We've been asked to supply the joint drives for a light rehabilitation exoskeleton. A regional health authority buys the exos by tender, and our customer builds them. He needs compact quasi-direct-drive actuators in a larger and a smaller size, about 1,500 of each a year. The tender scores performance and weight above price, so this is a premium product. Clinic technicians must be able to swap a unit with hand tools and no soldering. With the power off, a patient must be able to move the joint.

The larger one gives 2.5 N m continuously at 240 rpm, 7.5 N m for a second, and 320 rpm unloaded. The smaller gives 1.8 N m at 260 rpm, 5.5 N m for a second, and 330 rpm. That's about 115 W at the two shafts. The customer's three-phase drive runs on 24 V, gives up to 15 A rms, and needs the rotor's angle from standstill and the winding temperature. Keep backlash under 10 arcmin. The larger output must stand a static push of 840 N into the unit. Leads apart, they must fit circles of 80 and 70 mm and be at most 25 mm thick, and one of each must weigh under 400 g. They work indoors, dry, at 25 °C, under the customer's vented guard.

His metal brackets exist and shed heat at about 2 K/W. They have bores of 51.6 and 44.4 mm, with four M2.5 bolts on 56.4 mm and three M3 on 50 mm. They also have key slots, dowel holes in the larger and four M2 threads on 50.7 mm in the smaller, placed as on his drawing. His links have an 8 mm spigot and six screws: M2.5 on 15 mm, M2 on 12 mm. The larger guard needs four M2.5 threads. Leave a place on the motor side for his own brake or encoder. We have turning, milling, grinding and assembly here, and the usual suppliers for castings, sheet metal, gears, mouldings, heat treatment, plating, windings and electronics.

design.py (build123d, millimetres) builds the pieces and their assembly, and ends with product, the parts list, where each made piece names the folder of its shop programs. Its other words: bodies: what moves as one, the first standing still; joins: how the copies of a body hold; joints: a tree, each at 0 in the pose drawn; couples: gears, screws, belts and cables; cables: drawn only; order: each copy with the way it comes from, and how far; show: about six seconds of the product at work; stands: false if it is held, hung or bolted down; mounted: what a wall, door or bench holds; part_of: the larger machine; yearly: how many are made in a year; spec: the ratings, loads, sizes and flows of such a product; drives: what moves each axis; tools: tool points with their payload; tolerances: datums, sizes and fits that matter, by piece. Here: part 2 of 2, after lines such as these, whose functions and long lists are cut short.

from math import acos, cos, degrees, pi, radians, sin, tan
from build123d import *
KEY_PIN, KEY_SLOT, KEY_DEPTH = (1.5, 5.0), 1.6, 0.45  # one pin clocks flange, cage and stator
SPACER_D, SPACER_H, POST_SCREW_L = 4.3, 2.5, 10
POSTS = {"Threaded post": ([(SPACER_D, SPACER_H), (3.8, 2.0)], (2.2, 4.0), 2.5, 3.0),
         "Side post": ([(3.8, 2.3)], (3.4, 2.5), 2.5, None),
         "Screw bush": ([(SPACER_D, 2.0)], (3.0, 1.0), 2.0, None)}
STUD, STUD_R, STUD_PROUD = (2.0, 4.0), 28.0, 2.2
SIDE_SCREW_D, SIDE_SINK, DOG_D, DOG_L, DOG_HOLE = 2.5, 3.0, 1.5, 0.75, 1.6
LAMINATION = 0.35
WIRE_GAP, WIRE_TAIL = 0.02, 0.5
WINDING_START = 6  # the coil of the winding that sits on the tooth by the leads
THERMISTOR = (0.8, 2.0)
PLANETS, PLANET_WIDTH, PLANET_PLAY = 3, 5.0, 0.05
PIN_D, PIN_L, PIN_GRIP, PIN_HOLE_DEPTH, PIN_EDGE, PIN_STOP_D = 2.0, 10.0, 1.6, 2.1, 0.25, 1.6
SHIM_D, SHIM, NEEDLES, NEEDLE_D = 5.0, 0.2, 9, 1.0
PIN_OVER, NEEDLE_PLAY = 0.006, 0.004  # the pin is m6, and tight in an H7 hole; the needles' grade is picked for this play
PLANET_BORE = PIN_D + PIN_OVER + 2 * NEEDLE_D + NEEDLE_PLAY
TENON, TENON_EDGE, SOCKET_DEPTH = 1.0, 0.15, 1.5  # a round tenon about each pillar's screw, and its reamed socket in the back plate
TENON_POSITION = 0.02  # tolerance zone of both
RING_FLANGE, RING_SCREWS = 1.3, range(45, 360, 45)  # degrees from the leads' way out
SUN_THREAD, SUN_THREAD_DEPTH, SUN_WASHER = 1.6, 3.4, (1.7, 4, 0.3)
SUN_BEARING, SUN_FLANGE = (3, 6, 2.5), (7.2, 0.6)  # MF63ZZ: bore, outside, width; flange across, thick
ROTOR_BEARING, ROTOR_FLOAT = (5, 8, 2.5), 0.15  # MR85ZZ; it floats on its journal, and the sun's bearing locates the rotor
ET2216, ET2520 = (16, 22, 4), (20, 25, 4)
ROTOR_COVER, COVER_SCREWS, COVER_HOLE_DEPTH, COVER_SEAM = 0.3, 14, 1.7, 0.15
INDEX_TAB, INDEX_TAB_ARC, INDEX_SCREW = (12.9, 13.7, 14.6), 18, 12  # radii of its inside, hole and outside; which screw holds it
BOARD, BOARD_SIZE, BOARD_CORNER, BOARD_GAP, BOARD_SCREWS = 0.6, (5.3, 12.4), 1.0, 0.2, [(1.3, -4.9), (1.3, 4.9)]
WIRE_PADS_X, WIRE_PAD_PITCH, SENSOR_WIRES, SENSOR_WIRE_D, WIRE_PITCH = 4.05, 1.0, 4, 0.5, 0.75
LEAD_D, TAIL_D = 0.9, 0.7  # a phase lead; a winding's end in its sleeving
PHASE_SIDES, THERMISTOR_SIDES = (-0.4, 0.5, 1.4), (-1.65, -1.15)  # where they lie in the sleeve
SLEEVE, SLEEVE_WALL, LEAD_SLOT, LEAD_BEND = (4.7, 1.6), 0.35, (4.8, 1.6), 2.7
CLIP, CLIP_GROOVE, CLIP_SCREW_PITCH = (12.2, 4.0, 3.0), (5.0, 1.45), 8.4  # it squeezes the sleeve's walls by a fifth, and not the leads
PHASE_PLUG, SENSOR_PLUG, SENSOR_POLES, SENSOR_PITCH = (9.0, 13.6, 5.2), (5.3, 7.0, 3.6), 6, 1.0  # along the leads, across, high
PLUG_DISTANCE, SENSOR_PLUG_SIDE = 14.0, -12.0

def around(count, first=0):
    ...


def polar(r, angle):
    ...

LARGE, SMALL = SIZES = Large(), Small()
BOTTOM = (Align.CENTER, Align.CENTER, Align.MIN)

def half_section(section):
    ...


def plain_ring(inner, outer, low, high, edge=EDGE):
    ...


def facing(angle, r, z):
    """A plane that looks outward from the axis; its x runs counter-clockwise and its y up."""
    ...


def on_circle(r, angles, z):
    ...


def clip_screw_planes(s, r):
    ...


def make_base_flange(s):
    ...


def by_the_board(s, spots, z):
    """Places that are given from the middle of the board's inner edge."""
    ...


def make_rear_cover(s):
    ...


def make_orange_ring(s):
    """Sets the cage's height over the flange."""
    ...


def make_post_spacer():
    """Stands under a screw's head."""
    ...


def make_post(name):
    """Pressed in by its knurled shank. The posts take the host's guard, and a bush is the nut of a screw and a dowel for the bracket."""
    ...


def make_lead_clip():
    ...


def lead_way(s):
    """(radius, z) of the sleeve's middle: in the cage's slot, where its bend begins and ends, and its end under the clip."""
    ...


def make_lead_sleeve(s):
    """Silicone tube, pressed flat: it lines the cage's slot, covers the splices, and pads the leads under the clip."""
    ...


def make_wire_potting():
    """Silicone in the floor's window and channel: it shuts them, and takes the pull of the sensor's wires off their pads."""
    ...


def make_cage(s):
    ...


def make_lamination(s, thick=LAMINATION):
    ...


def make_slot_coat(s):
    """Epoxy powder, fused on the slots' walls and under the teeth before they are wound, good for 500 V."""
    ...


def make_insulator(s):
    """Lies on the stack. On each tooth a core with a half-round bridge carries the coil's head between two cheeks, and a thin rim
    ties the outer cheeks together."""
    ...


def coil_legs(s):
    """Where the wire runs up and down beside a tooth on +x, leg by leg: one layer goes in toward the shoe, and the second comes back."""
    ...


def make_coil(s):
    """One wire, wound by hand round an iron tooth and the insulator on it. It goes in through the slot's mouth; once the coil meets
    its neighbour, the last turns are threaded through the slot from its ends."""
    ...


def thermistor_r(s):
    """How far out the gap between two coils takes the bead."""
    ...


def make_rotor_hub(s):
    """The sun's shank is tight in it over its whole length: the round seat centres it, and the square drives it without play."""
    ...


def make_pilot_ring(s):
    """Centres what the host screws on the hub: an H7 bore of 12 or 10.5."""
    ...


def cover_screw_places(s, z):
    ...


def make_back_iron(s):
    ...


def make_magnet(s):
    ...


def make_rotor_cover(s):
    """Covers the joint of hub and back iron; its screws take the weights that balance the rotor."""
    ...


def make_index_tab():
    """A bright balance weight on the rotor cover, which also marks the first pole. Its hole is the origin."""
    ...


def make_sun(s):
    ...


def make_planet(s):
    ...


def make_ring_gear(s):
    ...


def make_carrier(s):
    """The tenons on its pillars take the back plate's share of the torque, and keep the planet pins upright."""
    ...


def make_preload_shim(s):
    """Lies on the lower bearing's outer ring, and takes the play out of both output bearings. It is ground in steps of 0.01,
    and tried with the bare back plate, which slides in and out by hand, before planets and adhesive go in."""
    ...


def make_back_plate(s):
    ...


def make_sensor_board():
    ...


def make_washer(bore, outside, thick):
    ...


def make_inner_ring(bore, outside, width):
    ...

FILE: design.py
def make_outer_ring(bore, outside, width, flange=None):
    """With its balls and shields."""
    land = 0.12 * (outside - bore)
    inner, race = bore / 2 + land + 0.05, outside / 2 - land
    with BuildPart() as ring:
        revolve(half_section([(inner, 0.2), (inner, width - 0.2), (race, width - 0.2), (race, width), (outside / 2, width, 0.08),
                              (outside / 2, 0, 0.08), (race, 0), (race, 0.2)]), Axis.Z)
        if flange:
            revolve(half_section([(race, width), (flange[0] / 2, width), (flange[0] / 2, width - flange[1]), (race, width - flange[1])]), Axis.Z)
    return ring.part


def make_needle_set():
    """A full row of loose needles."""
    middle = (PIN_D + PLANET_BORE) / 4
    with BuildPart() as needles:
        revolve(half_section(plain_ring(middle - 0.1, middle + 0.1, 0.5, PLANET_WIDTH - 0.5, 0.05)), Axis.Z)
        with PolarLocations(middle, NEEDLES):
            Cylinder(NEEDLE_D / 2, PLANET_WIDTH, align=BOTTOM)
    return needles.part


def make_pin(d, length, edge):
    with BuildPart() as pin:
        revolve(half_section([(0, 0), (0, length), (d / 2, length, edge), (d / 2, 0, edge)]), Axis.Z)
    return pin.part


def make_cap_screw(d, length, head, key):
    with BuildPart() as screw:
        revolve(half_section([(0, d), (head / 2, d, 0.1 * d), (head / 2, 0), (d / 2, 0), (d / 2, -length, 0.12 * d), (0, -length)]), Axis.Z)
        with BuildSketch(Plane.XY.offset(d)):
            RegularPolygon(key / 2, 6, major_radius=False)
        extrude(amount=-0.55 * d, mode=Mode.SUBTRACT)
    return screw.part


def make_cross_screw(d, length, head, height, countersunk=False):
    """A pan head stands on z = 0; a countersunk head ends there."""
    top = 0 if countersunk else height
    crown = ([(head / 2, 0), (head / 2, (head - d) / 2 - height), (d / 2, -height)] if countersunk else
             [(head / 2, height, 0.4 * height), (head / 2, 0), (d / 2, 0)])
    with BuildPart() as screw:
        revolve(half_section([(0, top), *crown, (d / 2, -length, 0.12 * d), (0, -length)]), Axis.Z)
        with BuildSketch(Plane.XY.offset(top)):
            Rectangle(head / 2, d / 4)
            Rectangle(d / 4, head / 2)
        extrude(amount=-0.6 * height, mode=Mode.SUBTRACT)
    return screw.part


def make_side_screw(length):
    """The dog point's end stands on z = 0."""
    r = SIDE_SCREW_D / 2
    with BuildPart() as screw:
        revolve(half_section([(0, 0), (0, length), (r, length, 0.25), (r, DOG_L, 0.25), (DOG_D / 2, DOG_L), (DOG_D / 2, 0)]), Axis.Z)
        with BuildSketch(Plane.XY.offset(length)):
            RegularPolygon(0.65, 6, major_radius=False)
        extrude(amount=-1.2, mode=Mode.SUBTRACT)
    return screw.part


def make_stud():
    """A set screw; its socket is at z = 0."""
    d, length = STUD
    with BuildPart() as stud:
        revolve(half_section([(0, 0), (d / 2, 0, 0.12 * d), (d / 2, -length, 0.12 * d), (0, -length)]), Axis.Z)
        with BuildSketch():
            RegularPolygon(0.45, 6, major_radius=False)
        extrude(amount=-0.8 * d, mode=Mode.SUBTRACT)
    return stud.part


def make_plug(size, poles, pitch, contact):
    """Its leads enter at x = 0; one corner is cut off as the key."""
    length, width, height = size
    with BuildPart() as plug:
        Box(length, width, height, align=(Align.MIN, Align.CENTER, Align.MIN))
        chamfer(plug.edges().filter_by(Axis.X).group_by(Axis.Z)[-1].sort_by(Axis.Y)[0], height / 4)
        with Locations(Plane.YZ.offset(length) * Pos(0, height / 2)), GridLocations(pitch, 0, poles, 1):
            Hole(contact / 2, length / 2)
    return plug.part


# ---- Places

def turned(s, angle, z=0, r=0):
    return s.home * Rot(Z=angle) * Pos(r, 0, z)


def from_below(s, angle, z, r):
    return turned(s, angle, z, r) * Rot(X=180)


def planet_places(s):
    """Each planet as it has rolled from the first one's place, where a gap faces the sun."""
    rolled = [180 / s.planet * (s.planet % 2 == 0) - (angle - s.planet_angles[0]) * s.ring / s.planet for angle in s.planet_angles]
    return [turned(s, angle, s.planet_z, s.pin_r) * Rot(Z=spin) for angle, spin in zip(s.planet_angles, rolled)]


def side_screw_places(s):
    return [s.home * facing(angle, s.skirt_r - DOG_L, s.side_screw_z).location for angle in s.side_screws]


def index_angle(s):
    return around(COVER_SCREWS, s.cover_screw_angle)[INDEX_SCREW]


def plug_place(s, side=0):
    return turned(s, s.rear, 0, s.flange_r + PLUG_DISTANCE) * Pos(0, side)


if __name__ == "__main__":
    L, S = LARGE, SMALL
    lamination, coil, magnet, planet = ({s: make(s) for s in SIZES} for make in (make_lamination, make_coil, make_magnet, make_planet))
    inner, outer = ({size: make(*size) for size in (ET2216, ET2520, ROTOR_BEARING)} for make in (make_inner_ring, make_outer_ring))
    sun_inner, sun_outer = make_inner_ring(*SUN_BEARING), make_outer_ring(*SUN_BEARING, SUN_FLANGE)
    spacer, clip, board, index_tab = make_post_spacer(), make_lead_clip(), make_sensor_board(), make_index_tab()
    threaded_post, side_post, bush = make_post("Threaded post"), make_post("Side post"), make_post("Screw bush")
    needles, shim, planet_pin = make_needle_set(), make_washer(PIN_D + 0.02, SHIM_D, SHIM), make_pin(PIN_D + PIN_OVER, PIN_L, PIN_EDGE)
    side_screw = {s: make_side_screw(s.side_screw_l) for s in SIZES}
    stud, wire_potting, sun_washer = make_stud(), make_wire_potting(), make_washer(*SUN_WASHER)
    key_pin, thermistor, post_screw = make_washer(0.9, *KEY_PIN), make_pin(*THERMISTOR, 0.2), make_cap_screw(2, POST_SCREW_L, 3.8, 1.5)
    sun_screw, clip_screw = make_cross_screw(1.6, 3, 3.2, 1.3), make_cross_screw(1.6, 6, 3.2, 1.3)
    m16 = {length: make_cross_screw(1.6, length, 2.4, 0.55, countersunk=True) for length in (2.2, 2.8, 5)}
    pillar_screw = {L: make_cross_screw(2, 16, 3.8, 1.2, countersunk=True), S: make_cross_screw(1.6, 14, 3, 1, countersunk=True)}
    m1 = {length: make_cross_screw(1, length, 1.5, 0.35) for length in (1.5, 1.8)}
    phase_plug, sensor_plug = make_plug(PHASE_PLUG, 3, 3.5, 2), make_plug(SENSOR_PLUG, SENSOR_POLES, SENSOR_PITCH, 0.6)
    assembly = Compound(children=[
        L.home * make_base_flange(L),  # Large base flange-1
        L.home * make_rear_cover(L),  # Large rear cover-1
        L.home * make_orange_ring(L),  # Large orange ring-1
        L.home * make_cage(L),  # Large cage-1
        turned(L, L.rear) * make_lead_sleeve(L),  # Large lead sleeve-1
        *[turned(L, 0, L.stack_top - (k + 1) * LAMINATION) * lamination[L] for k in range(L.laminations)],  # Large stator lamination
        L.home * make_slot_coat(L),  # Large slot coat-1
        L.home * make_insulator(L),  # Large stator insulator-1
        *[turned(L, angle) * coil[L] for angle in L.tooth_angles],  # Large stator coil
        turned(L, L.hub_angle) * make_rotor_hub(L),  # Large rotor hub-1
        L.home * make_pilot_ring(L),  # Large pilot ring-1
        L.home * make_back_iron(L),  # Large rotor back iron-1
        *[turned(L, angle, L.magnet_z) * magnet[L] for angle in around(L.poles, index_angle(L))],  # Large rotor magnet
        turned(L, 0, L.iron_top) * make_rotor_cover(L),  # Large rotor cover-1
        turned(L, L.hub_angle) * make_sun(L),  # Large sun gear-1
        *[place * planet[L] for place in planet_places(L)],  # Large planet gear
        L.home * make_ring_gear(L),  # Large ring gear-1
        L.home * make_carrier(L),  # Large output carrier-1
        L.home * make_back_plate(L),  # Large back plate-1
        L.home * make_preload_shim(L),  # Large preload shim-1
        *[turned(L, 0, z) * inner[L.bearing] for z in (L.lower_bearing_z, L.plate_z)],  # Large output bearing inner
        *[turned(L, 0, z) * outer[L.bearing] for z in (L.lower_bearing_z, L.plate_z)],  # Large output bearing outer
        S.home * make_base_flange(S),  # Small base flange-1
        S.home * make_rear_cover(S),  # Small rear cover-1
        S.home * make_orange_ring(S),  # Small orange ring-1
        S.home * make_cage(S),  # Small cage-1
        turned(S, S.rear) * make_lead_sleeve(S),  # Small lead sleeve-1
        *[turned(S, 0, S.stack_top - (k + 1) * LAMINATION) * lamination[S] for k in range(S.laminations)],  # Small stator lamination
        S.home * make_slot_coat(S),  # Small slot coat-1
        S.home * make_insulator(S),  # Small stator insulator-1
        *[turned(S, angle) * coil[S] for angle in S.tooth_angles],  # Small stator coil
        turned(S, S.hub_angle) * make_rotor_hub(S),  # Small rotor hub-1
        S.home * make_pilot_ring(S),  # Small pilot ring-1
        S.home * make_back_iron(S),  # Small rotor back iron-1
        *[turned(S, angle, S.magnet_z) * magnet[S] for angle in around(S.poles, index_angle(S))],  # Small rotor magnet
        turned(S, 0, S.iron_top) * make_rotor_cover(S),  # Small rotor cover-1
        turned(S, S.hub_angle) * make_sun(S),  # Small sun gear-1
        *[place * planet[S] for place in planet_places(S)],  # Small planet gear
        S.home * make_ring_gear(S),  # Small ring gear-1
        S.home * make_carrier(S),  # Small output carrier-1
        S.home * make_back_plate(S),  # Small back plate-1
        S.home * make_preload_shim(S),  # Small preload shim-1
        *[turned(S, 0, z) * inner[S.bearing] for z in (S.lower_bearing_z, S.plate_z)],  # Small output bearing inner
        *[turned(S, 0, z) * outer[S.bearing] for z in (S.lower_bearing_z, S.plate_z)],  # Small output bearing outer
        *[from_below(L, angle, 0.05, L.pillar_screw_r) * pillar_screw[L] for angle in L.pillar_angles],  # Large pillar screw
        *[from_below(S, angle, 0.05, S.pillar_screw_r) * pillar_screw[S] for angle in S.pillar_angles],  # Small pillar screw
        *[from_below(L, angle, L.cover_z + 0.05, L.hole_r) * m16[5] for angle in L.cover_screws],  # Large rear cover screw
        *[from_below(S, angle, S.cover_z + 0.05, S.hole_r) * m16[5] for angle in S.cover_screws],  # Small rear cover screw
        *[turned(L, angle, L.flange_top + SPACER_H, L.post_r) * post_screw for angle in L.posts],  # Large post screw
        *[turned(S, angle, S.flange_top + SPACER_H, S.post_r) * post_screw for angle in S.posts],  # Small post screw
        *[turned(s, angle, s.flange_top, s.post_r) * spacer for s in SIZES for angle in s.posts],  # Post spacer
        *[turned(L, angle, L.flange_top, L.post_r) * threaded_post for angle in L.threaded_posts],  # Threaded post
        *[turned(L, angle, L.flange_top, L.side_post_r) * side_post for angle in L.side_posts],  # Side post
        *[from_below(L, angle, L.cover_z, L.post_r) * bush for angle in L.bushes],  # Screw bush
        *[from_below(L, angle, L.cover_z - STUD_PROUD, STUD_R) * stud for angle in L.studs],  # Locating stud
        *[place * side_screw[L] for place in side_screw_places(L)],  # Large side screw
        *[place * side_screw[S] for place in side_screw_places(S)],  # Small side screw
        *[s.home * facing(s.key_angle, s.yoke_r - KEY_DEPTH + 0.1, s.side_screw_z).location * key_pin for s in SIZES],  # Key pin
        *[turned(s, s.thermistor_slot, s.stack_top - THERMISTOR[1], thermistor_r(s)) * thermistor for s in SIZES],  # Thermistor
        *[s.home * Pos(place) * m1[1.5] for s in SIZES for k, place in enumerate(cover_screw_places(s, s.deck)) if k != INDEX_SCREW],  # Rotor cover screw
        *[turned(s, index_angle(s), s.deck, s.cover_screw_r) * index_tab for s in SIZES],  # Index tab
        *[turned(s, index_angle(s), s.deck + ROTOR_COVER, s.cover_screw_r) * m1[1.8] for s in SIZES],  # Tab screw
        *[from_below(L, L.rear + angle, L.belly_z + 0.05, L.ring_screw_r) * m16[2.8] for angle in RING_SCREWS],  # Large ring gear screw
        *[from_below(S, S.rear + angle, S.belly_z + 0.05, S.ring_screw_r) * m16[2.2] for angle in RING_SCREWS],  # Small ring gear screw
        *[turned(s, angle, s.pin_z, s.pin_r) * planet_pin for s in SIZES for angle in s.planet_angles],  # Planet pin
        *[place * needles for s in SIZES for place in planet_places(s)],  # Needle set
        *[turned(s, angle, s.carrier_z, s.pin_r) * shim for s in SIZES for angle in s.planet_angles],  # Planet shim
        *[turned(s, angle, s.plate_z - SHIM, s.pin_r) * shim for s in SIZES for angle in s.planet_angles],  # Planet shim
        *[from_below(s, 0, s.carrier_z, 0) * sun_inner for s in SIZES],  # Sun bearing inner
        *[from_below(s, 0, s.carrier_z, 0) * sun_outer for s in SIZES],  # Sun bearing outer
        *[turned(s, 0, s.rotor_bearing_z) * inner[ROTOR_BEARING] for s in SIZES],  # Rotor bearing inner
        *[turned(s, 0, s.rotor_bearing_z) * outer[ROTOR_BEARING] for s in SIZES],  # Rotor bearing outer
        *[from_below(s, 0, s.sun_bearing_z, 0) * sun_washer for s in SIZES],  # Sun washer
        *[from_below(s, 0, s.sun_bearing_z - SUN_WASHER[2], 0) * sun_screw for s in SIZES],  # Sun screw
        *[turned(s, s.rear, s.ring_z, s.board_r) * board for s in SIZES],  # Encoder board
        *[s.home * Pos(place) * m1[1.5] for s in SIZES for place in by_the_board(s, BOARD_SCREWS, s.floor_top)],  # Board screw
        *[turned(s, s.rear, s.ring_z, s.board_r) * wire_potting for s in SIZES],  # Wire potting
        *[s.home * facing(s.rear, s.flat_r, s.side_screw_z).location * clip for s in SIZES],  # Lead clip
        *[s.home * place * clip_screw for s in SIZES for place in clip_screw_planes(s, s.flat_r + CLIP[2])],  # Clip screw
        *[plug_place(s) * phase_plug for s in SIZES],  # Phase plug
        *[plug_place(s, SENSOR_PLUG_SIDE) * sensor_plug for s in SIZES],  # Sensor plug
    ])


# ---- The product

def copies(s, piece, count=1):
    """The copies of a piece in one unit. A name that begins in lower case is that size's own piece; the others are shared, the large unit's first."""
    name, first = (f"{s.name} {piece}", 0) if piece[0].islower() else (piece, SIZES.index(s) * count)
    return [f"{name}-{first + k + 1}" for k in range(count)]


def one(s, piece):
    return copies(s, piece)[0]


def shims(s):
    """Those under the planets, and those over them."""
    return [[f"Planet shim-{(2 * row + SIZES.index(s)) * PLANETS + k + 1}" for k in range(PLANETS)] for row in (0, 1)]


def point(s, r, angle, z, side=0):
    return [round(v, 3) for v in (turned(s, angle, z, r) * Pos(0, side)).position]


def bought_screw(name, d, pitch, length, start=0):
    return {"bought": name, "material": "stainless steel 420" if pitch < 0 else "stainless steel 304", "finish": "stainless steel",
            "threads": [{"male": True, "d": d, "pitch": pitch, "from": [0, 0, start], "to": [0, 0, length]}]}


def bought_bearing(piece, name, grams):
    return {f"{piece} {ring}": {"bought": name, "material": "bearing steel 100Cr6", "finish": "steel", "grams": round(grams * share, 2)}
            for ring, share in (("inner", 0.2), ("outer", 0.8))}


MADE = {
    "base flange": ("aluminium 6061-T6", "aluminium"),
    "rear cover": ("aluminium 7075-T6", "aluminium"),
    "orange ring": ("aluminium 6061-T6", "#d9730d anodised aluminium"),
    "cage": ("aluminium 7075-T6", "#1b1b1d anodised aluminium"),
    "stator lamination": ("electrical steel M270-35A", "steel"),
    "stator insulator": ("PPS-GF40", "#c9cccd plastic"),  # class F, like wire, varnish and slot coat
    "stator coil": ("copper", "copper"),
    "rotor hub": ("alloy steel 42CrMo4", "blackened steel"),  # quenched and tempered bar, like ring gear, carrier and back plate
    "pilot ring": ("stainless steel 303", "stainless steel"),
    "rotor back iron": ("mild steel S235", "blackened steel"),
    "rotor cover": ("steel DC01", "blackened steel"),
    "sun gear": ("case-hardening steel 16MnCr5", "steel"),
    "planet gear": ("case-hardening steel 16MnCr5", "steel"),
    "ring gear": ("alloy steel 42CrMo4", "steel"),
    "output carrier": ("alloy steel 42CrMo4", "blackened steel"),
    "back plate": ("alloy steel 42CrMo4", "blackened steel"),
    "preload shim": ("alloy steel 42CrMo4", "steel"),
}

pieces = {
    **{f"{s.name} {piece}": {"folder": f"{s.name} {piece}".lower().replace(" ", "_"), "material": material, "finish": finish,
                             **({"flexible": True} if piece == "stator coil" else {})}  # soft magnet wire
       for s in SIZES for piece, (material, finish) in MADE.items()},
    **{name: {"folder": name.lower().replace(" ", "_"), "material": "stainless steel 303", "finish": "stainless steel"} for name in ("Post spacer", *POSTS)},
    "Index tab": {"folder": "index_tab", "material": "stainless steel 304", "finish": "stainless steel"},
    "Lead clip": {"folder": "lead_clip", "material": "acetal (POM)", "finish": "black plastic"},
    "Encoder board": {"folder": "encoder_board", "material": "FR4", "finish": "green plastic"},
    "Large rotor magnet": {"bought": "neodymium arc magnet N48SH 3 x 10.85 x 1.05", "material": "steel C45", "finish": "nickel", "grams": 0.25},
    "Small rotor magnet": {"bought": "neodymium arc magnet N48SH 2.8 x 11.2 x 1.1", "material": "steel C45", "finish": "nickel", "grams": 0.25},
    **bought_bearing("Large output bearing", "thin-section ball bearing ET2520ZZ 20 x 25 x 4", 3.8),
    **bought_bearing("Small output bearing", "thin-section ball bearing ET2216ZZ 16 x 22 x 4", 3.7),
    **bought_bearing("Sun bearing", "flanged ball bearing MF63ZZ 3 x 6 x 2.5", 0.35),
    **bought_bearing("Rotor bearing", "ball bearing MR85ZZ 5 x 8 x 2.5", 0.35),
    "Needle set": {"bought": "9 needle rollers DIN 5402 1 x 5 G2, one grade, a full-complement bearing", "material": "bearing steel 100Cr6", "finish": "steel", "grams": 0.28},
    "Planet pin": {"bought": "hardened ground dowel pin ISO 8734 2 x 10", "material": "bearing steel 100Cr6", "finish": "steel"},
    "Planet shim": {"bought": "hardened shim washer 2 x 5 x 0.2", "material": "spring steel", "finish": "steel"},
    "Key pin": {"bought": "slotted spring pin ISO 8752 1.5 x 5", "material": "spring steel", "finish": "blackened steel"},
    "Thermistor": {"bought": "glass bead NTC thermistor 10 kohm, 250 C", "material": "glass", "finish": "black plastic", "grams": 0.01},
    "Large post screw": {"bought": "ISO4762 M2x10", "finish": "stainless steel"},
    "Small post screw": {"bought": "ISO4762 M2x10", "finish": "stainless steel", "hosted": True},
    "Locating stud": {"bought": "ISO4026 M2x4", "finish": "stainless steel"},
    "Sun screw": {"bought": "ISO7045 M1.6x3", "finish": "blackened steel"},
    "Sun washer": {"bought": "ISO7089 M1.6", "finish": "blackened steel"},
    "Clip screw": {"bought": "ISO7045 M1.6x6", "finish": "stainless steel"},
    "Large pillar screw": bought_screw("countersunk screw ISO 7046 M2 x 16", 2, 0.4, -16, -1.2),
    "Small pillar screw": bought_screw("countersunk screw ISO 7046 M1.6 x 14", 1.6, 0.35, -14, -1),
    **{name: bought_screw(f"countersunk precision screw JCIS 10-70 type 1 M1.6 x {length}, head 2.4 x 0.55", 1.6, 0.35, -length, -0.55)
       for name, length in (("Large rear cover screw", 5), ("Small rear cover screw", 5), ("Large ring gear screw", 2.8), ("Small ring gear screw", 2.2))},
    **{name: bought_screw(f"hardened thread-forming pan head screw M1 x {length}", 1, -0.25, -length)
       for name, length in (("Rotor cover screw", 1.5), ("Board screw", 1.5), ("Tab screw", 1.8))},
    **{f"{s.name} side screw": bought_screw(f"dog point set screw ISO 4028 M2.5 x {s.side_screw_l}", SIDE_SCREW_D, 0.45, DOG_L, s.side_screw_l) for s in SIZES},
    "Wire potting": {"bought": "silicone potting resin, neutral cure", "material": "silicone", "finish": "black rubber"},
    **{f"{s.name} lead sleeve": {"bought": "silicone sleeving 3 x 0.35, cut to length", "material": "silicone", "finish": "black rubber"} for s in SIZES},
    **{f"{s.name} slot coat": {"bought": "epoxy insulating resin powder, class F", "material": "bakelite", "finish": "grey plastic"} for s in SIZES},
    "Phase plug": {"bought": "three-pole plug MR30, 15 A", "material": "PA6", "finish": "yellow plastic", "grams": 1.5},
    "Sensor plug": {"bought": "six-pole plug JST NSH, 1 A, for 32 to 28 AWG and insulation of 0.4 to 0.8", "material": "PA6", "finish": "white plastic", "grams": 0.1},
}

bodies, joins, joints, couples, drives, tools, order, cables = {"frame": []}, [], [], [], [], [], [], []
UP, DOWN = [0, 0, 1], [0, 0, -1]


def put(names, way, travel=None):
    return {"put": [names] if isinstance(names, str) else names, "from": way, **({"travel": travel} if travel else {})}


def outward(angle):
    return [*polar(1, angle), 0]


def add_motion(s):
    n, output, rotor = s.name.lower(), f"{s.name.lower()} output", f"{s.name.lower()} rotor"
    planets, (lower_shims, upper_shims) = copies(s, "planet gear", PLANETS), shims(s)
    bodies[output] = [*(one(s, piece) for piece in ("output carrier", "back plate", "Sun bearing outer", "Rotor bearing outer")),
                      *copies(s, "output bearing inner", 2), *copies(s, "pillar screw", PLANETS), *copies(s, "Planet pin", PLANETS),
                      *lower_shims, *upper_shims]
    bodies[rotor] = [*(one(s, piece) for piece in ("rotor hub", "pilot ring", "rotor back iron", "rotor cover", "Index tab", "Tab screw", "sun gear",
                                                   "Sun washer", "Sun screw", "Sun bearing inner", "Rotor bearing inner")),
                     *copies(s, "rotor magnet", s.poles), *copies(s, "Rotor cover screw", COVER_SCREWS - 1)]
    joints.append({"name": output, "type": "hinge", "on": "frame", "moves": output, "at": point(s, 0, 0, s.carrier_z), "axis": UP})
    for k, (angle, gear, needles) in enumerate(zip(s.planet_angles, planets, copies(s, "Needle set", PLANETS))):
        body = f"{n} planet {k + 1}"
        bodies[body] = [gear, needles]
        joints.append({"name": body, "type": "hinge", "on": output, "moves": body, "at": point(s, s.pin_r, angle, s.planet_z), "axis": UP})
        couples.append({"follows": body, "drive": output, "ratio": -s.ring / s.planet, "between": [gear, one(s, "ring gear")], "planet": True})
    # The rotor's bearings sit in the carrier, so against it the rotor turns once less than against the frame
    joints.append({"name": rotor, "type": "hinge", "on": output, "moves": rotor, "at": point(s, 0, 0, s.plate_z), "axis": UP})
    couples.append({"follows": rotor, "drive": f"{n} planet 1", "ratio": -s.planet / s.sun, "between": [one(s, "sun gear"), planets[0]]})
    drives.append({"joint": output, "by": [one(s, "stator lamination"), one(s, "rotor magnet")], "rated": s.rated, "peak": s.peak,
                   "speed": s.no_load_rpm * 6, "brake": False})
    tools.append({"on": one(s, "output carrier"), "at": point(s, 0, 0, 0), "payload_kg": s.rated})  # rated torque on a 100 mm lever


def add_joins(s):
    laminations, coils = copies(s, "stator lamination", s.laminations), copies(s, "stator coil", s.slots)
    for a, b in (("cage", "base flange"), ("Key pin", "base flange"),  # the flange goes on hot
                 ("rotor hub", "rotor back iron"), ("sun gear", "rotor hub")):
        joins.append([one(s, a), one(s, b), "press"])
    joins.extend([ring, one(s, seat), "press"] for ring, seat in zip(copies(s, "output bearing inner", 2), ("output carrier", "back plate")))
    for piece, count, seat in (("Planet pin", PLANETS, "back plate"), ("Threaded post", len(s.threaded_posts), "base flange"),
                               ("Side post", len(s.side_posts), "base flange"), ("Screw bush", len(s.bushes), "rear cover")):
        joins.extend([copy, one(s, seat), "press"] for copy in copies(s, piece, count))
    # Retaining compound or epoxy, good for 180 C; the gears centre carrier and sun while the bearings' seats cure. Silicone holds potting and sleeve.
    for a, b in (("Sun bearing outer", "output carrier"), ("Rotor bearing outer", "back plate"), ("output carrier", "back plate"), ("pilot ring", "rotor hub"),
                 ("slot coat", "stator lamination"), ("stator insulator", "stator lamination"), ("lead sleeve", "cage"), ("Wire potting", "rear cover")):
        joins.append([one(s, a), one(s, b), "glue"])
    for piece, count, seat in (("output bearing outer", 2, "ring gear"), ("Planet pin", PLANETS, "output carrier"),
                               ("stator lamination", s.laminations, "cage"), ("rotor magnet", s.poles, "rotor back iron")):
        joins.extend([copy, one(s, seat), "glue"] for copy in copies(s, piece, count))
    joins.extend([a, b, "glue"] for a, b in zip(laminations, laminations[1:]))  # baked into a stack by their bonding varnish
    # Each coil is wound tight on the coat, and baked in varnish together with the thermistor
    joins.extend([coil, one(s, "slot coat"), "glue"] for coil in coils)
    joins.append([one(s, "Thermistor"), coils[s.lead_tooth - 2], "glue"])
    # Thread locker on what turns or shakes; it lets go with the key
    for piece, count, seat in (("Sun screw", 1, "sun gear"), ("pillar screw", PLANETS, "back plate"), ("side screw", len(s.side_screws), "base flange"),
                               ("rear cover screw", len(s.cover_screws), "base flange"), ("ring gear screw", len(RING_SCREWS), "ring gear"),
                               ("Locating stud", len(s.studs), "rear cover")):
        joins.extend([copy, one(s, seat), "glue"] for copy in copies(s, piece, count))


def tenon_tolerances(s):
    places = on_circle(s.pillar_screw_r, s.pillar_angles, s.plate_z + TENON / 2)
    return {f"{s.name} {piece}": {"features": [{"at": [round(v, 3) for v in at], "d": d, "size": size, "position": TENON_POSITION} for at in places]}
            for piece, d, size in (("output carrier", 2 * s.tenon_r, "h7"), ("back plate", s.socket_d, "H7"))}


def add_order(s):
    n, far = s.name.lower(), 30
    lower_shims, upper_shims = shims(s)
    bearing = lambda piece: [one(s, f"{piece} inner"), one(s, f"{piece} outer")]
    lower_bearing, upper_bearing = map(list, zip(copies(s, "output bearing inner", 2), copies(s, "output bearing outer", 2)))
    group = lambda name, first, *steps: {"group": f"{n} {name}", "steps": [{"put": [first]}, *(step for step in steps if step["put"])]}
    spacers = [f"Post spacer-{SIZES.index(s) * len(LARGE.posts) + k + 1}" for k in range(len(s.posts))]
    laminations, planets = copies(s, "stator lamination", s.laminations), copies(s, "planet gear", PLANETS)
    order.extend([
        # The ends of winding and thermistor are laid behind the coils to the leads' slot, and stand up there between two coils, free of varnish
        group("stator", laminations[0], *[put(lamination, DOWN, far) for lamination in laminations[1:]],
              {"put": [one(s, "slot coat")], "in_place": "poured"}, put(one(s, "stator insulator"), UP, far),
              *[{"put": [coil], "in_place": "wound"} for coil in copies(s, "stator coil", s.slots)], put(one(s, "Thermistor"), UP, far)),
        # Each output bearing is pressed on by its inner ring, and then slides into its seat
        group("carrier", one(s, "output carrier"), put(lower_bearing, UP, far), put(bearing("Sun bearing"), DOWN, far)),
        # Each planet is filled with its needles round a plug, which its pin pushes out
        *[group(f"filled planet {k + 1}", gear, put(needles, UP, far)) for k, (gear, needles) in enumerate(zip(planets, copies(s, "Needle set", PLANETS)))],
        group("planet set", one(s, "back plate"), put(copies(s, "Planet pin", PLANETS), DOWN, far), put(bearing("Rotor bearing"), UP, far),
              put(upper_bearing, DOWN, far), put(upper_shims, DOWN, far),
              *[put(f"@{n} filled planet {k + 1}", DOWN, far) for k in range(PLANETS)], put(lower_shims, DOWN, far)),
        group("gear stage", one(s, "ring gear"), put(one(s, "preload shim"), DOWN, far), put(f"@{n} carrier", DOWN, far),
              put(f"@{n} planet set", UP, far), put(copies(s, "pillar screw", PLANETS), DOWN, far)),
        group("cover set", one(s, "rear cover"), put(copies(s, "Screw bush", len(s.bushes)), DOWN, far), put(copies(s, "Locating stud", len(s.studs)), DOWN, far),
              put(one(s, "Encoder board"), UP, far), put(copies(s, "Board screw", len(BOARD_SCREWS)), UP, far),
              {"put": [one(s, "Wire potting")], "in_place": "poured"},
              put(f"@{n} gear stage", UP, far), put(copies(s, "ring gear screw", len(RING_SCREWS)), DOWN, far)),
        group("rotor set", one(s, "rotor hub"), put(one(s, "sun gear"), DOWN, far), put(one(s, "pilot ring"), UP, far), put(one(s, "rotor back iron"), DOWN, far),
              *[put(copies(s, "rotor magnet", s.poles)[pole::2], DOWN, far) for pole in range(2)], put(one(s, "rotor cover"), UP, far),
              put(copies(s, "Rotor cover screw", COVER_SCREWS - 1), UP, far), put(one(s, "Index tab"), UP, far), put(one(s, "Tab screw"), UP, far)),
        group("keyed flange", one(s, "base flange"), put(one(s, "Key pin"), outward(s.key_angle), 10)),
        {"put": [one(s, "cage")]} if s is SIZES[0] else put(one(s, "cage"), UP, far),
        put(one(s, "orange ring"), DOWN, far), put(f"@{n} keyed flange", DOWN, far),
        *[put(screw, outward(angle), 8) for screw, angle in zip(copies(s, "side screw", len(s.side_screws)), s.side_screws)],
        *[put(copies(s, name, len(angles)), UP, far) for name, angles in (("Threaded post", s.threaded_posts), ("Side post", s.side_posts)) if angles],
        # The stator goes down over the key pin. Then a hook draws its ends out through the cage's slot, and the leads are spliced on outside
        put(f"@{n} stator", UP, far), {"put": [one(s, "lead sleeve")], "in_place": "threaded"},
        put(f"@{n} cover set", DOWN, far), put(copies(s, "rear cover screw", len(s.cover_screws)), DOWN, far),
        # A press holds the rotor by its hub against the magnets' pull
        put(f"@{n} rotor set", UP, far), put(one(s, "Sun washer"), DOWN, far), put(one(s, "Sun screw"), DOWN, far),
        put(spacers, UP, far), put(copies(s, "post screw", len(s.posts)), UP, far),
        put(one(s, "Lead clip"), outward(s.rear), 8), put(copies(s, "Clip screw", 2), outward(s.rear), 8),
        put([one(s, "Phase plug"), one(s, "Sensor plug")], UP, far),
    ])


def add_cable(d, finish, s, way):
    """way: (radius, angle, z) or (radius, angle, z, sideways); the cable passes each point in the direction from the one before to the one after."""
    spots = [Vector(point(s, *p)) for p in way]
    ahead = [(spots[min(k + 1, len(spots) - 1)] - spots[max(k - 1, 0)]).normalized() for k in range(len(spots))]
    cables.append({"d": d, "finish": finish, "through": [["frame", list(p), [round(v, 3) for v in a]] for p, a in zip(spots, ahead)]})

def add_cables(s):
    legs, track_r, layer = coil_legs(s), s.slot_r + 0.3, s.wire + 0.01
    level = lambda k: s.floor_top + (k + 0.55) * layer  # the links lie under the yoke, one over the other

    def coil_ends(coil):
        """Where the current enters and leaves: each tail, and the angle at which it meets the links' track."""
        angle = s.tooth_angles[(s.lead_tooth + coil - WINDING_START) % s.slots]
        ends = [((x, angle, s.stack_z - WIRE_TAIL, y), angle + degrees(y / track_r)) for x, y in (legs[0], legs[-1])]
        return ends if s.winding[coil].isupper() else ends[::-1]

    def along_the_track(here, there, z):
        there = here + (there - here + 180) % 360 - 180
        steps = int(abs(there - here) // 8) + 2
        return [(track_r, here + (there - here) * k / steps, z) for k in range(1, steps)]

    def link(a, b, z):
        add_cable(s.wire, "copper", s, [a[0], *along_the_track(a[1], b[1], z), b[0]])

    def down_the_sleeve(side):
        _, (r, z), straight, end = lead_way(s)
        bend = (r + LEAD_BEND * sin(pi / 4), z - LEAD_BEND * (1 - cos(pi / 4)))
        return [(r, s.rear, z, side) for r, z in ((r, z), bend, straight, (end[0], end[1] + 0.6), end)]

    def over_the_yoke(slot, side, z):
        """From a slot of the stator, round behind the coils, and into the sleeve."""
        r = (s.slot_r + s.cage_bore_r) / 2
        end = s.rear + degrees(side / r)
        steps = int(abs(end - slot) // 6)
        return [*((r, slot + (end - slot) * (k + 0.5) / (steps + 0.5), z) for k in range(steps)), (s.cage_bore_r + 0.2, s.rear, s.lead_z, side)]

    star, plug_r, hang_r = [], s.flange_r + PLUG_DISTANCE, lead_way(s)[-1][0] + 3.5
    pole = lambda k: [(plug_r + x, s.rear, SENSOR_PLUG[2] / 2, SENSOR_PLUG_SIDE + (k - (SENSOR_POLES - 1) / 2) * SENSOR_PITCH) for x in (-4, 0)]
    for k, (phase, first, colour) in enumerate(zip("ACB", (3, 7, 9), ("red", "yellow", "black"))):
        coils = [coil % s.slots for coil in range(first, first + s.slots)]
        string = [coil for coil in coils if s.winding[coil].upper() == phase and coil not in s.parallel.values()]
        for coil, following in zip(string, string[1:]):
            link(coil_ends(coil)[1], coil_ends(following)[0], level(k))
        for coil in set(string) & set(s.parallel):
            for a, b in zip(coil_ends(coil), coil_ends(s.parallel[coil])):
                link(a, b, level(3))
        star.append(coil_ends(string[-1])[1])
        # The phase's own wire: along the track and up between two coils, then in sleeving to its splice, outside the cage
        slot, side, (tail, angle) = s.lead_slot + (k - 1) * s.slot_pitch, PHASE_SIDES[k], coil_ends(string[0])[0]
        rise_r, outside = s.slot_r - 0.5, down_the_sleeve(side)
        top = (rise_r, slot, s.lead_z - 1)
        add_cable(s.wire, "copper", s, [tail, *along_the_track(angle, slot, level(k)), (rise_r, slot, s.stack_z - 0.5), (rise_r, slot, s.stack_z + 1), top])
        add_cable(TAIL_D, "white plastic", s, [top, (s.slot_r, slot, s.lead_z - 0.2), *over_the_yoke(slot, side, s.lead_z), outside[0]])
        # Its lead: down the sleeve, under the clip and on to the plug
        add_cable(LEAD_D, f"{colour} plastic", s, [*outside, (hang_r, s.rear, PHASE_PLUG[2] / 2, side + k - 1),
                                                   *((plug_r + x, s.rear, PHASE_PLUG[2] / 2, 3.5 * (k - 1)) for x in (-3, 0))])
    for a, b in zip(star, star[1:]):
        link(a, b, level(3))
    for k, colour in enumerate(("blue", "black", "red", "white")):
        side, z = (k - (SENSOR_WIRES - 1) / 2), s.ring_z - SENSOR_WIRE_D / 2
        add_cable(SENSOR_WIRE_D, f"{colour} plastic", s, [
            (s.board_r + WIRE_PADS_X, s.rear, z, side * WIRE_PAD_PITCH), (s.board_r + BOARD_SIZE[0] + 1, s.rear, z, side * WIRE_PITCH),
            (s.belly_r - 1, s.rear, z, side * WIRE_PITCH), (s.belly_r + 1, s.rear, z, side * WIRE_PITCH),
            (s.flange_r + 2, s.rear, 1, side * WIRE_PITCH + SENSOR_PLUG_SIDE / 3), *pole(k)])
    for k, side in enumerate(THERMISTOR_SIDES):
        bead, z = thermistor_r(s) + (k - 0.5) * SENSOR_WIRE_D, s.lead_z + (k - 0.5) * (TAIL_D + SENSOR_WIRE_D)
        add_cable(SENSOR_WIRE_D, "green plastic", s, [
            (bead, s.thermistor_slot, s.stack_top), (s.slot_r - 0.2, s.thermistor_slot, z - 0.1), *over_the_yoke(s.thermistor_slot, side, z),
            *down_the_sleeve(side), (hang_r, s.rear, SENSOR_PLUG[2] / 2, side - 2), *pole(SENSOR_WIRES + k)])


for size in SIZES:
    add_motion(size)
    add_joins(size)
    add_order(size)
    add_cables(size)

product = {
    "name": "Flat quasi-direct-drive actuators, 55 and 62 mm",
    "yearly": 1500,
    "part_of": "exoskeleton joint",
    "stands": False,
    # A bracket bears on each rear cover's rim, and the driven link is screwed to the output flange through its opening; the belly centres it, and
    # the feet key into it. It is bolted from behind, into 4 x M2.5, 4.2 deep (large) or 3 x M3, 4.7 deep (small). Or the small size's four
    # M2 screws go through plain holes into its threads, 2 deep.
    "mounted": [one(s, "rear cover") for s in SIZES],
    "pieces": pieces,
    "bodies": bodies,
    "joins": joins,
    "tolerances": {piece: bands for s in SIZES for piece, bands in tenon_tolerances(s).items()},
    "joints": joints,
    "couples": couples,
    "drives": drives,
    "tools": tools,
    # Motor rail: 24 V from the host's three-phase drive, which also holds the stop circuit; 3.3 A rated and 13.3 A peak serve both sizes, given a true rotor angle. As drawn, the small one needs 15.1 A at peak, and the drive gives 15.
    #   Drive - MR30 phase plug - three 24 AWG thin-wall PTFE leads - sleeved splices - nine (large) or eight (small) coils or pairs a phase
    #   in series - star point. No brake, no fan.
    # Sensor rail: 3.3 V, 6 mA, from the same drive.
    #   Drive's sine and cosine input - JST NSH sensor plug, poles 1 to 4 - four 32 AWG wires (cosine, GND, 3V3, sine) - encoder board.
    #   Drive's temperature input - poles 5 and 6 - two 32 AWG wires, beside the phase leads - thermistor.
    "cables": cables,
    "order": order,
    "show": [
        {"move": {"large output": 45, "small output": -45}, "seconds": 1.5},
        {"move": {"large output": -20, "small output": 20}, "seconds": 1.5},
        {"move": {"large output": 200, "small output": -200}, "seconds": 3},
    ],
    "spec": {
        "grams": sum(s.grams for s in SIZES),
        "volts": 24,
        "watts": 115,
        "loads": [*({"joint": f"{s.name.lower()} output", "newton_metres": s.peak} for s in SIZES),
                  {"on": one(LARGE, "output carrier"), "newtons": 840, "way": UP, "at": point(LARGE, 0, 0, 0)}],
    },
}
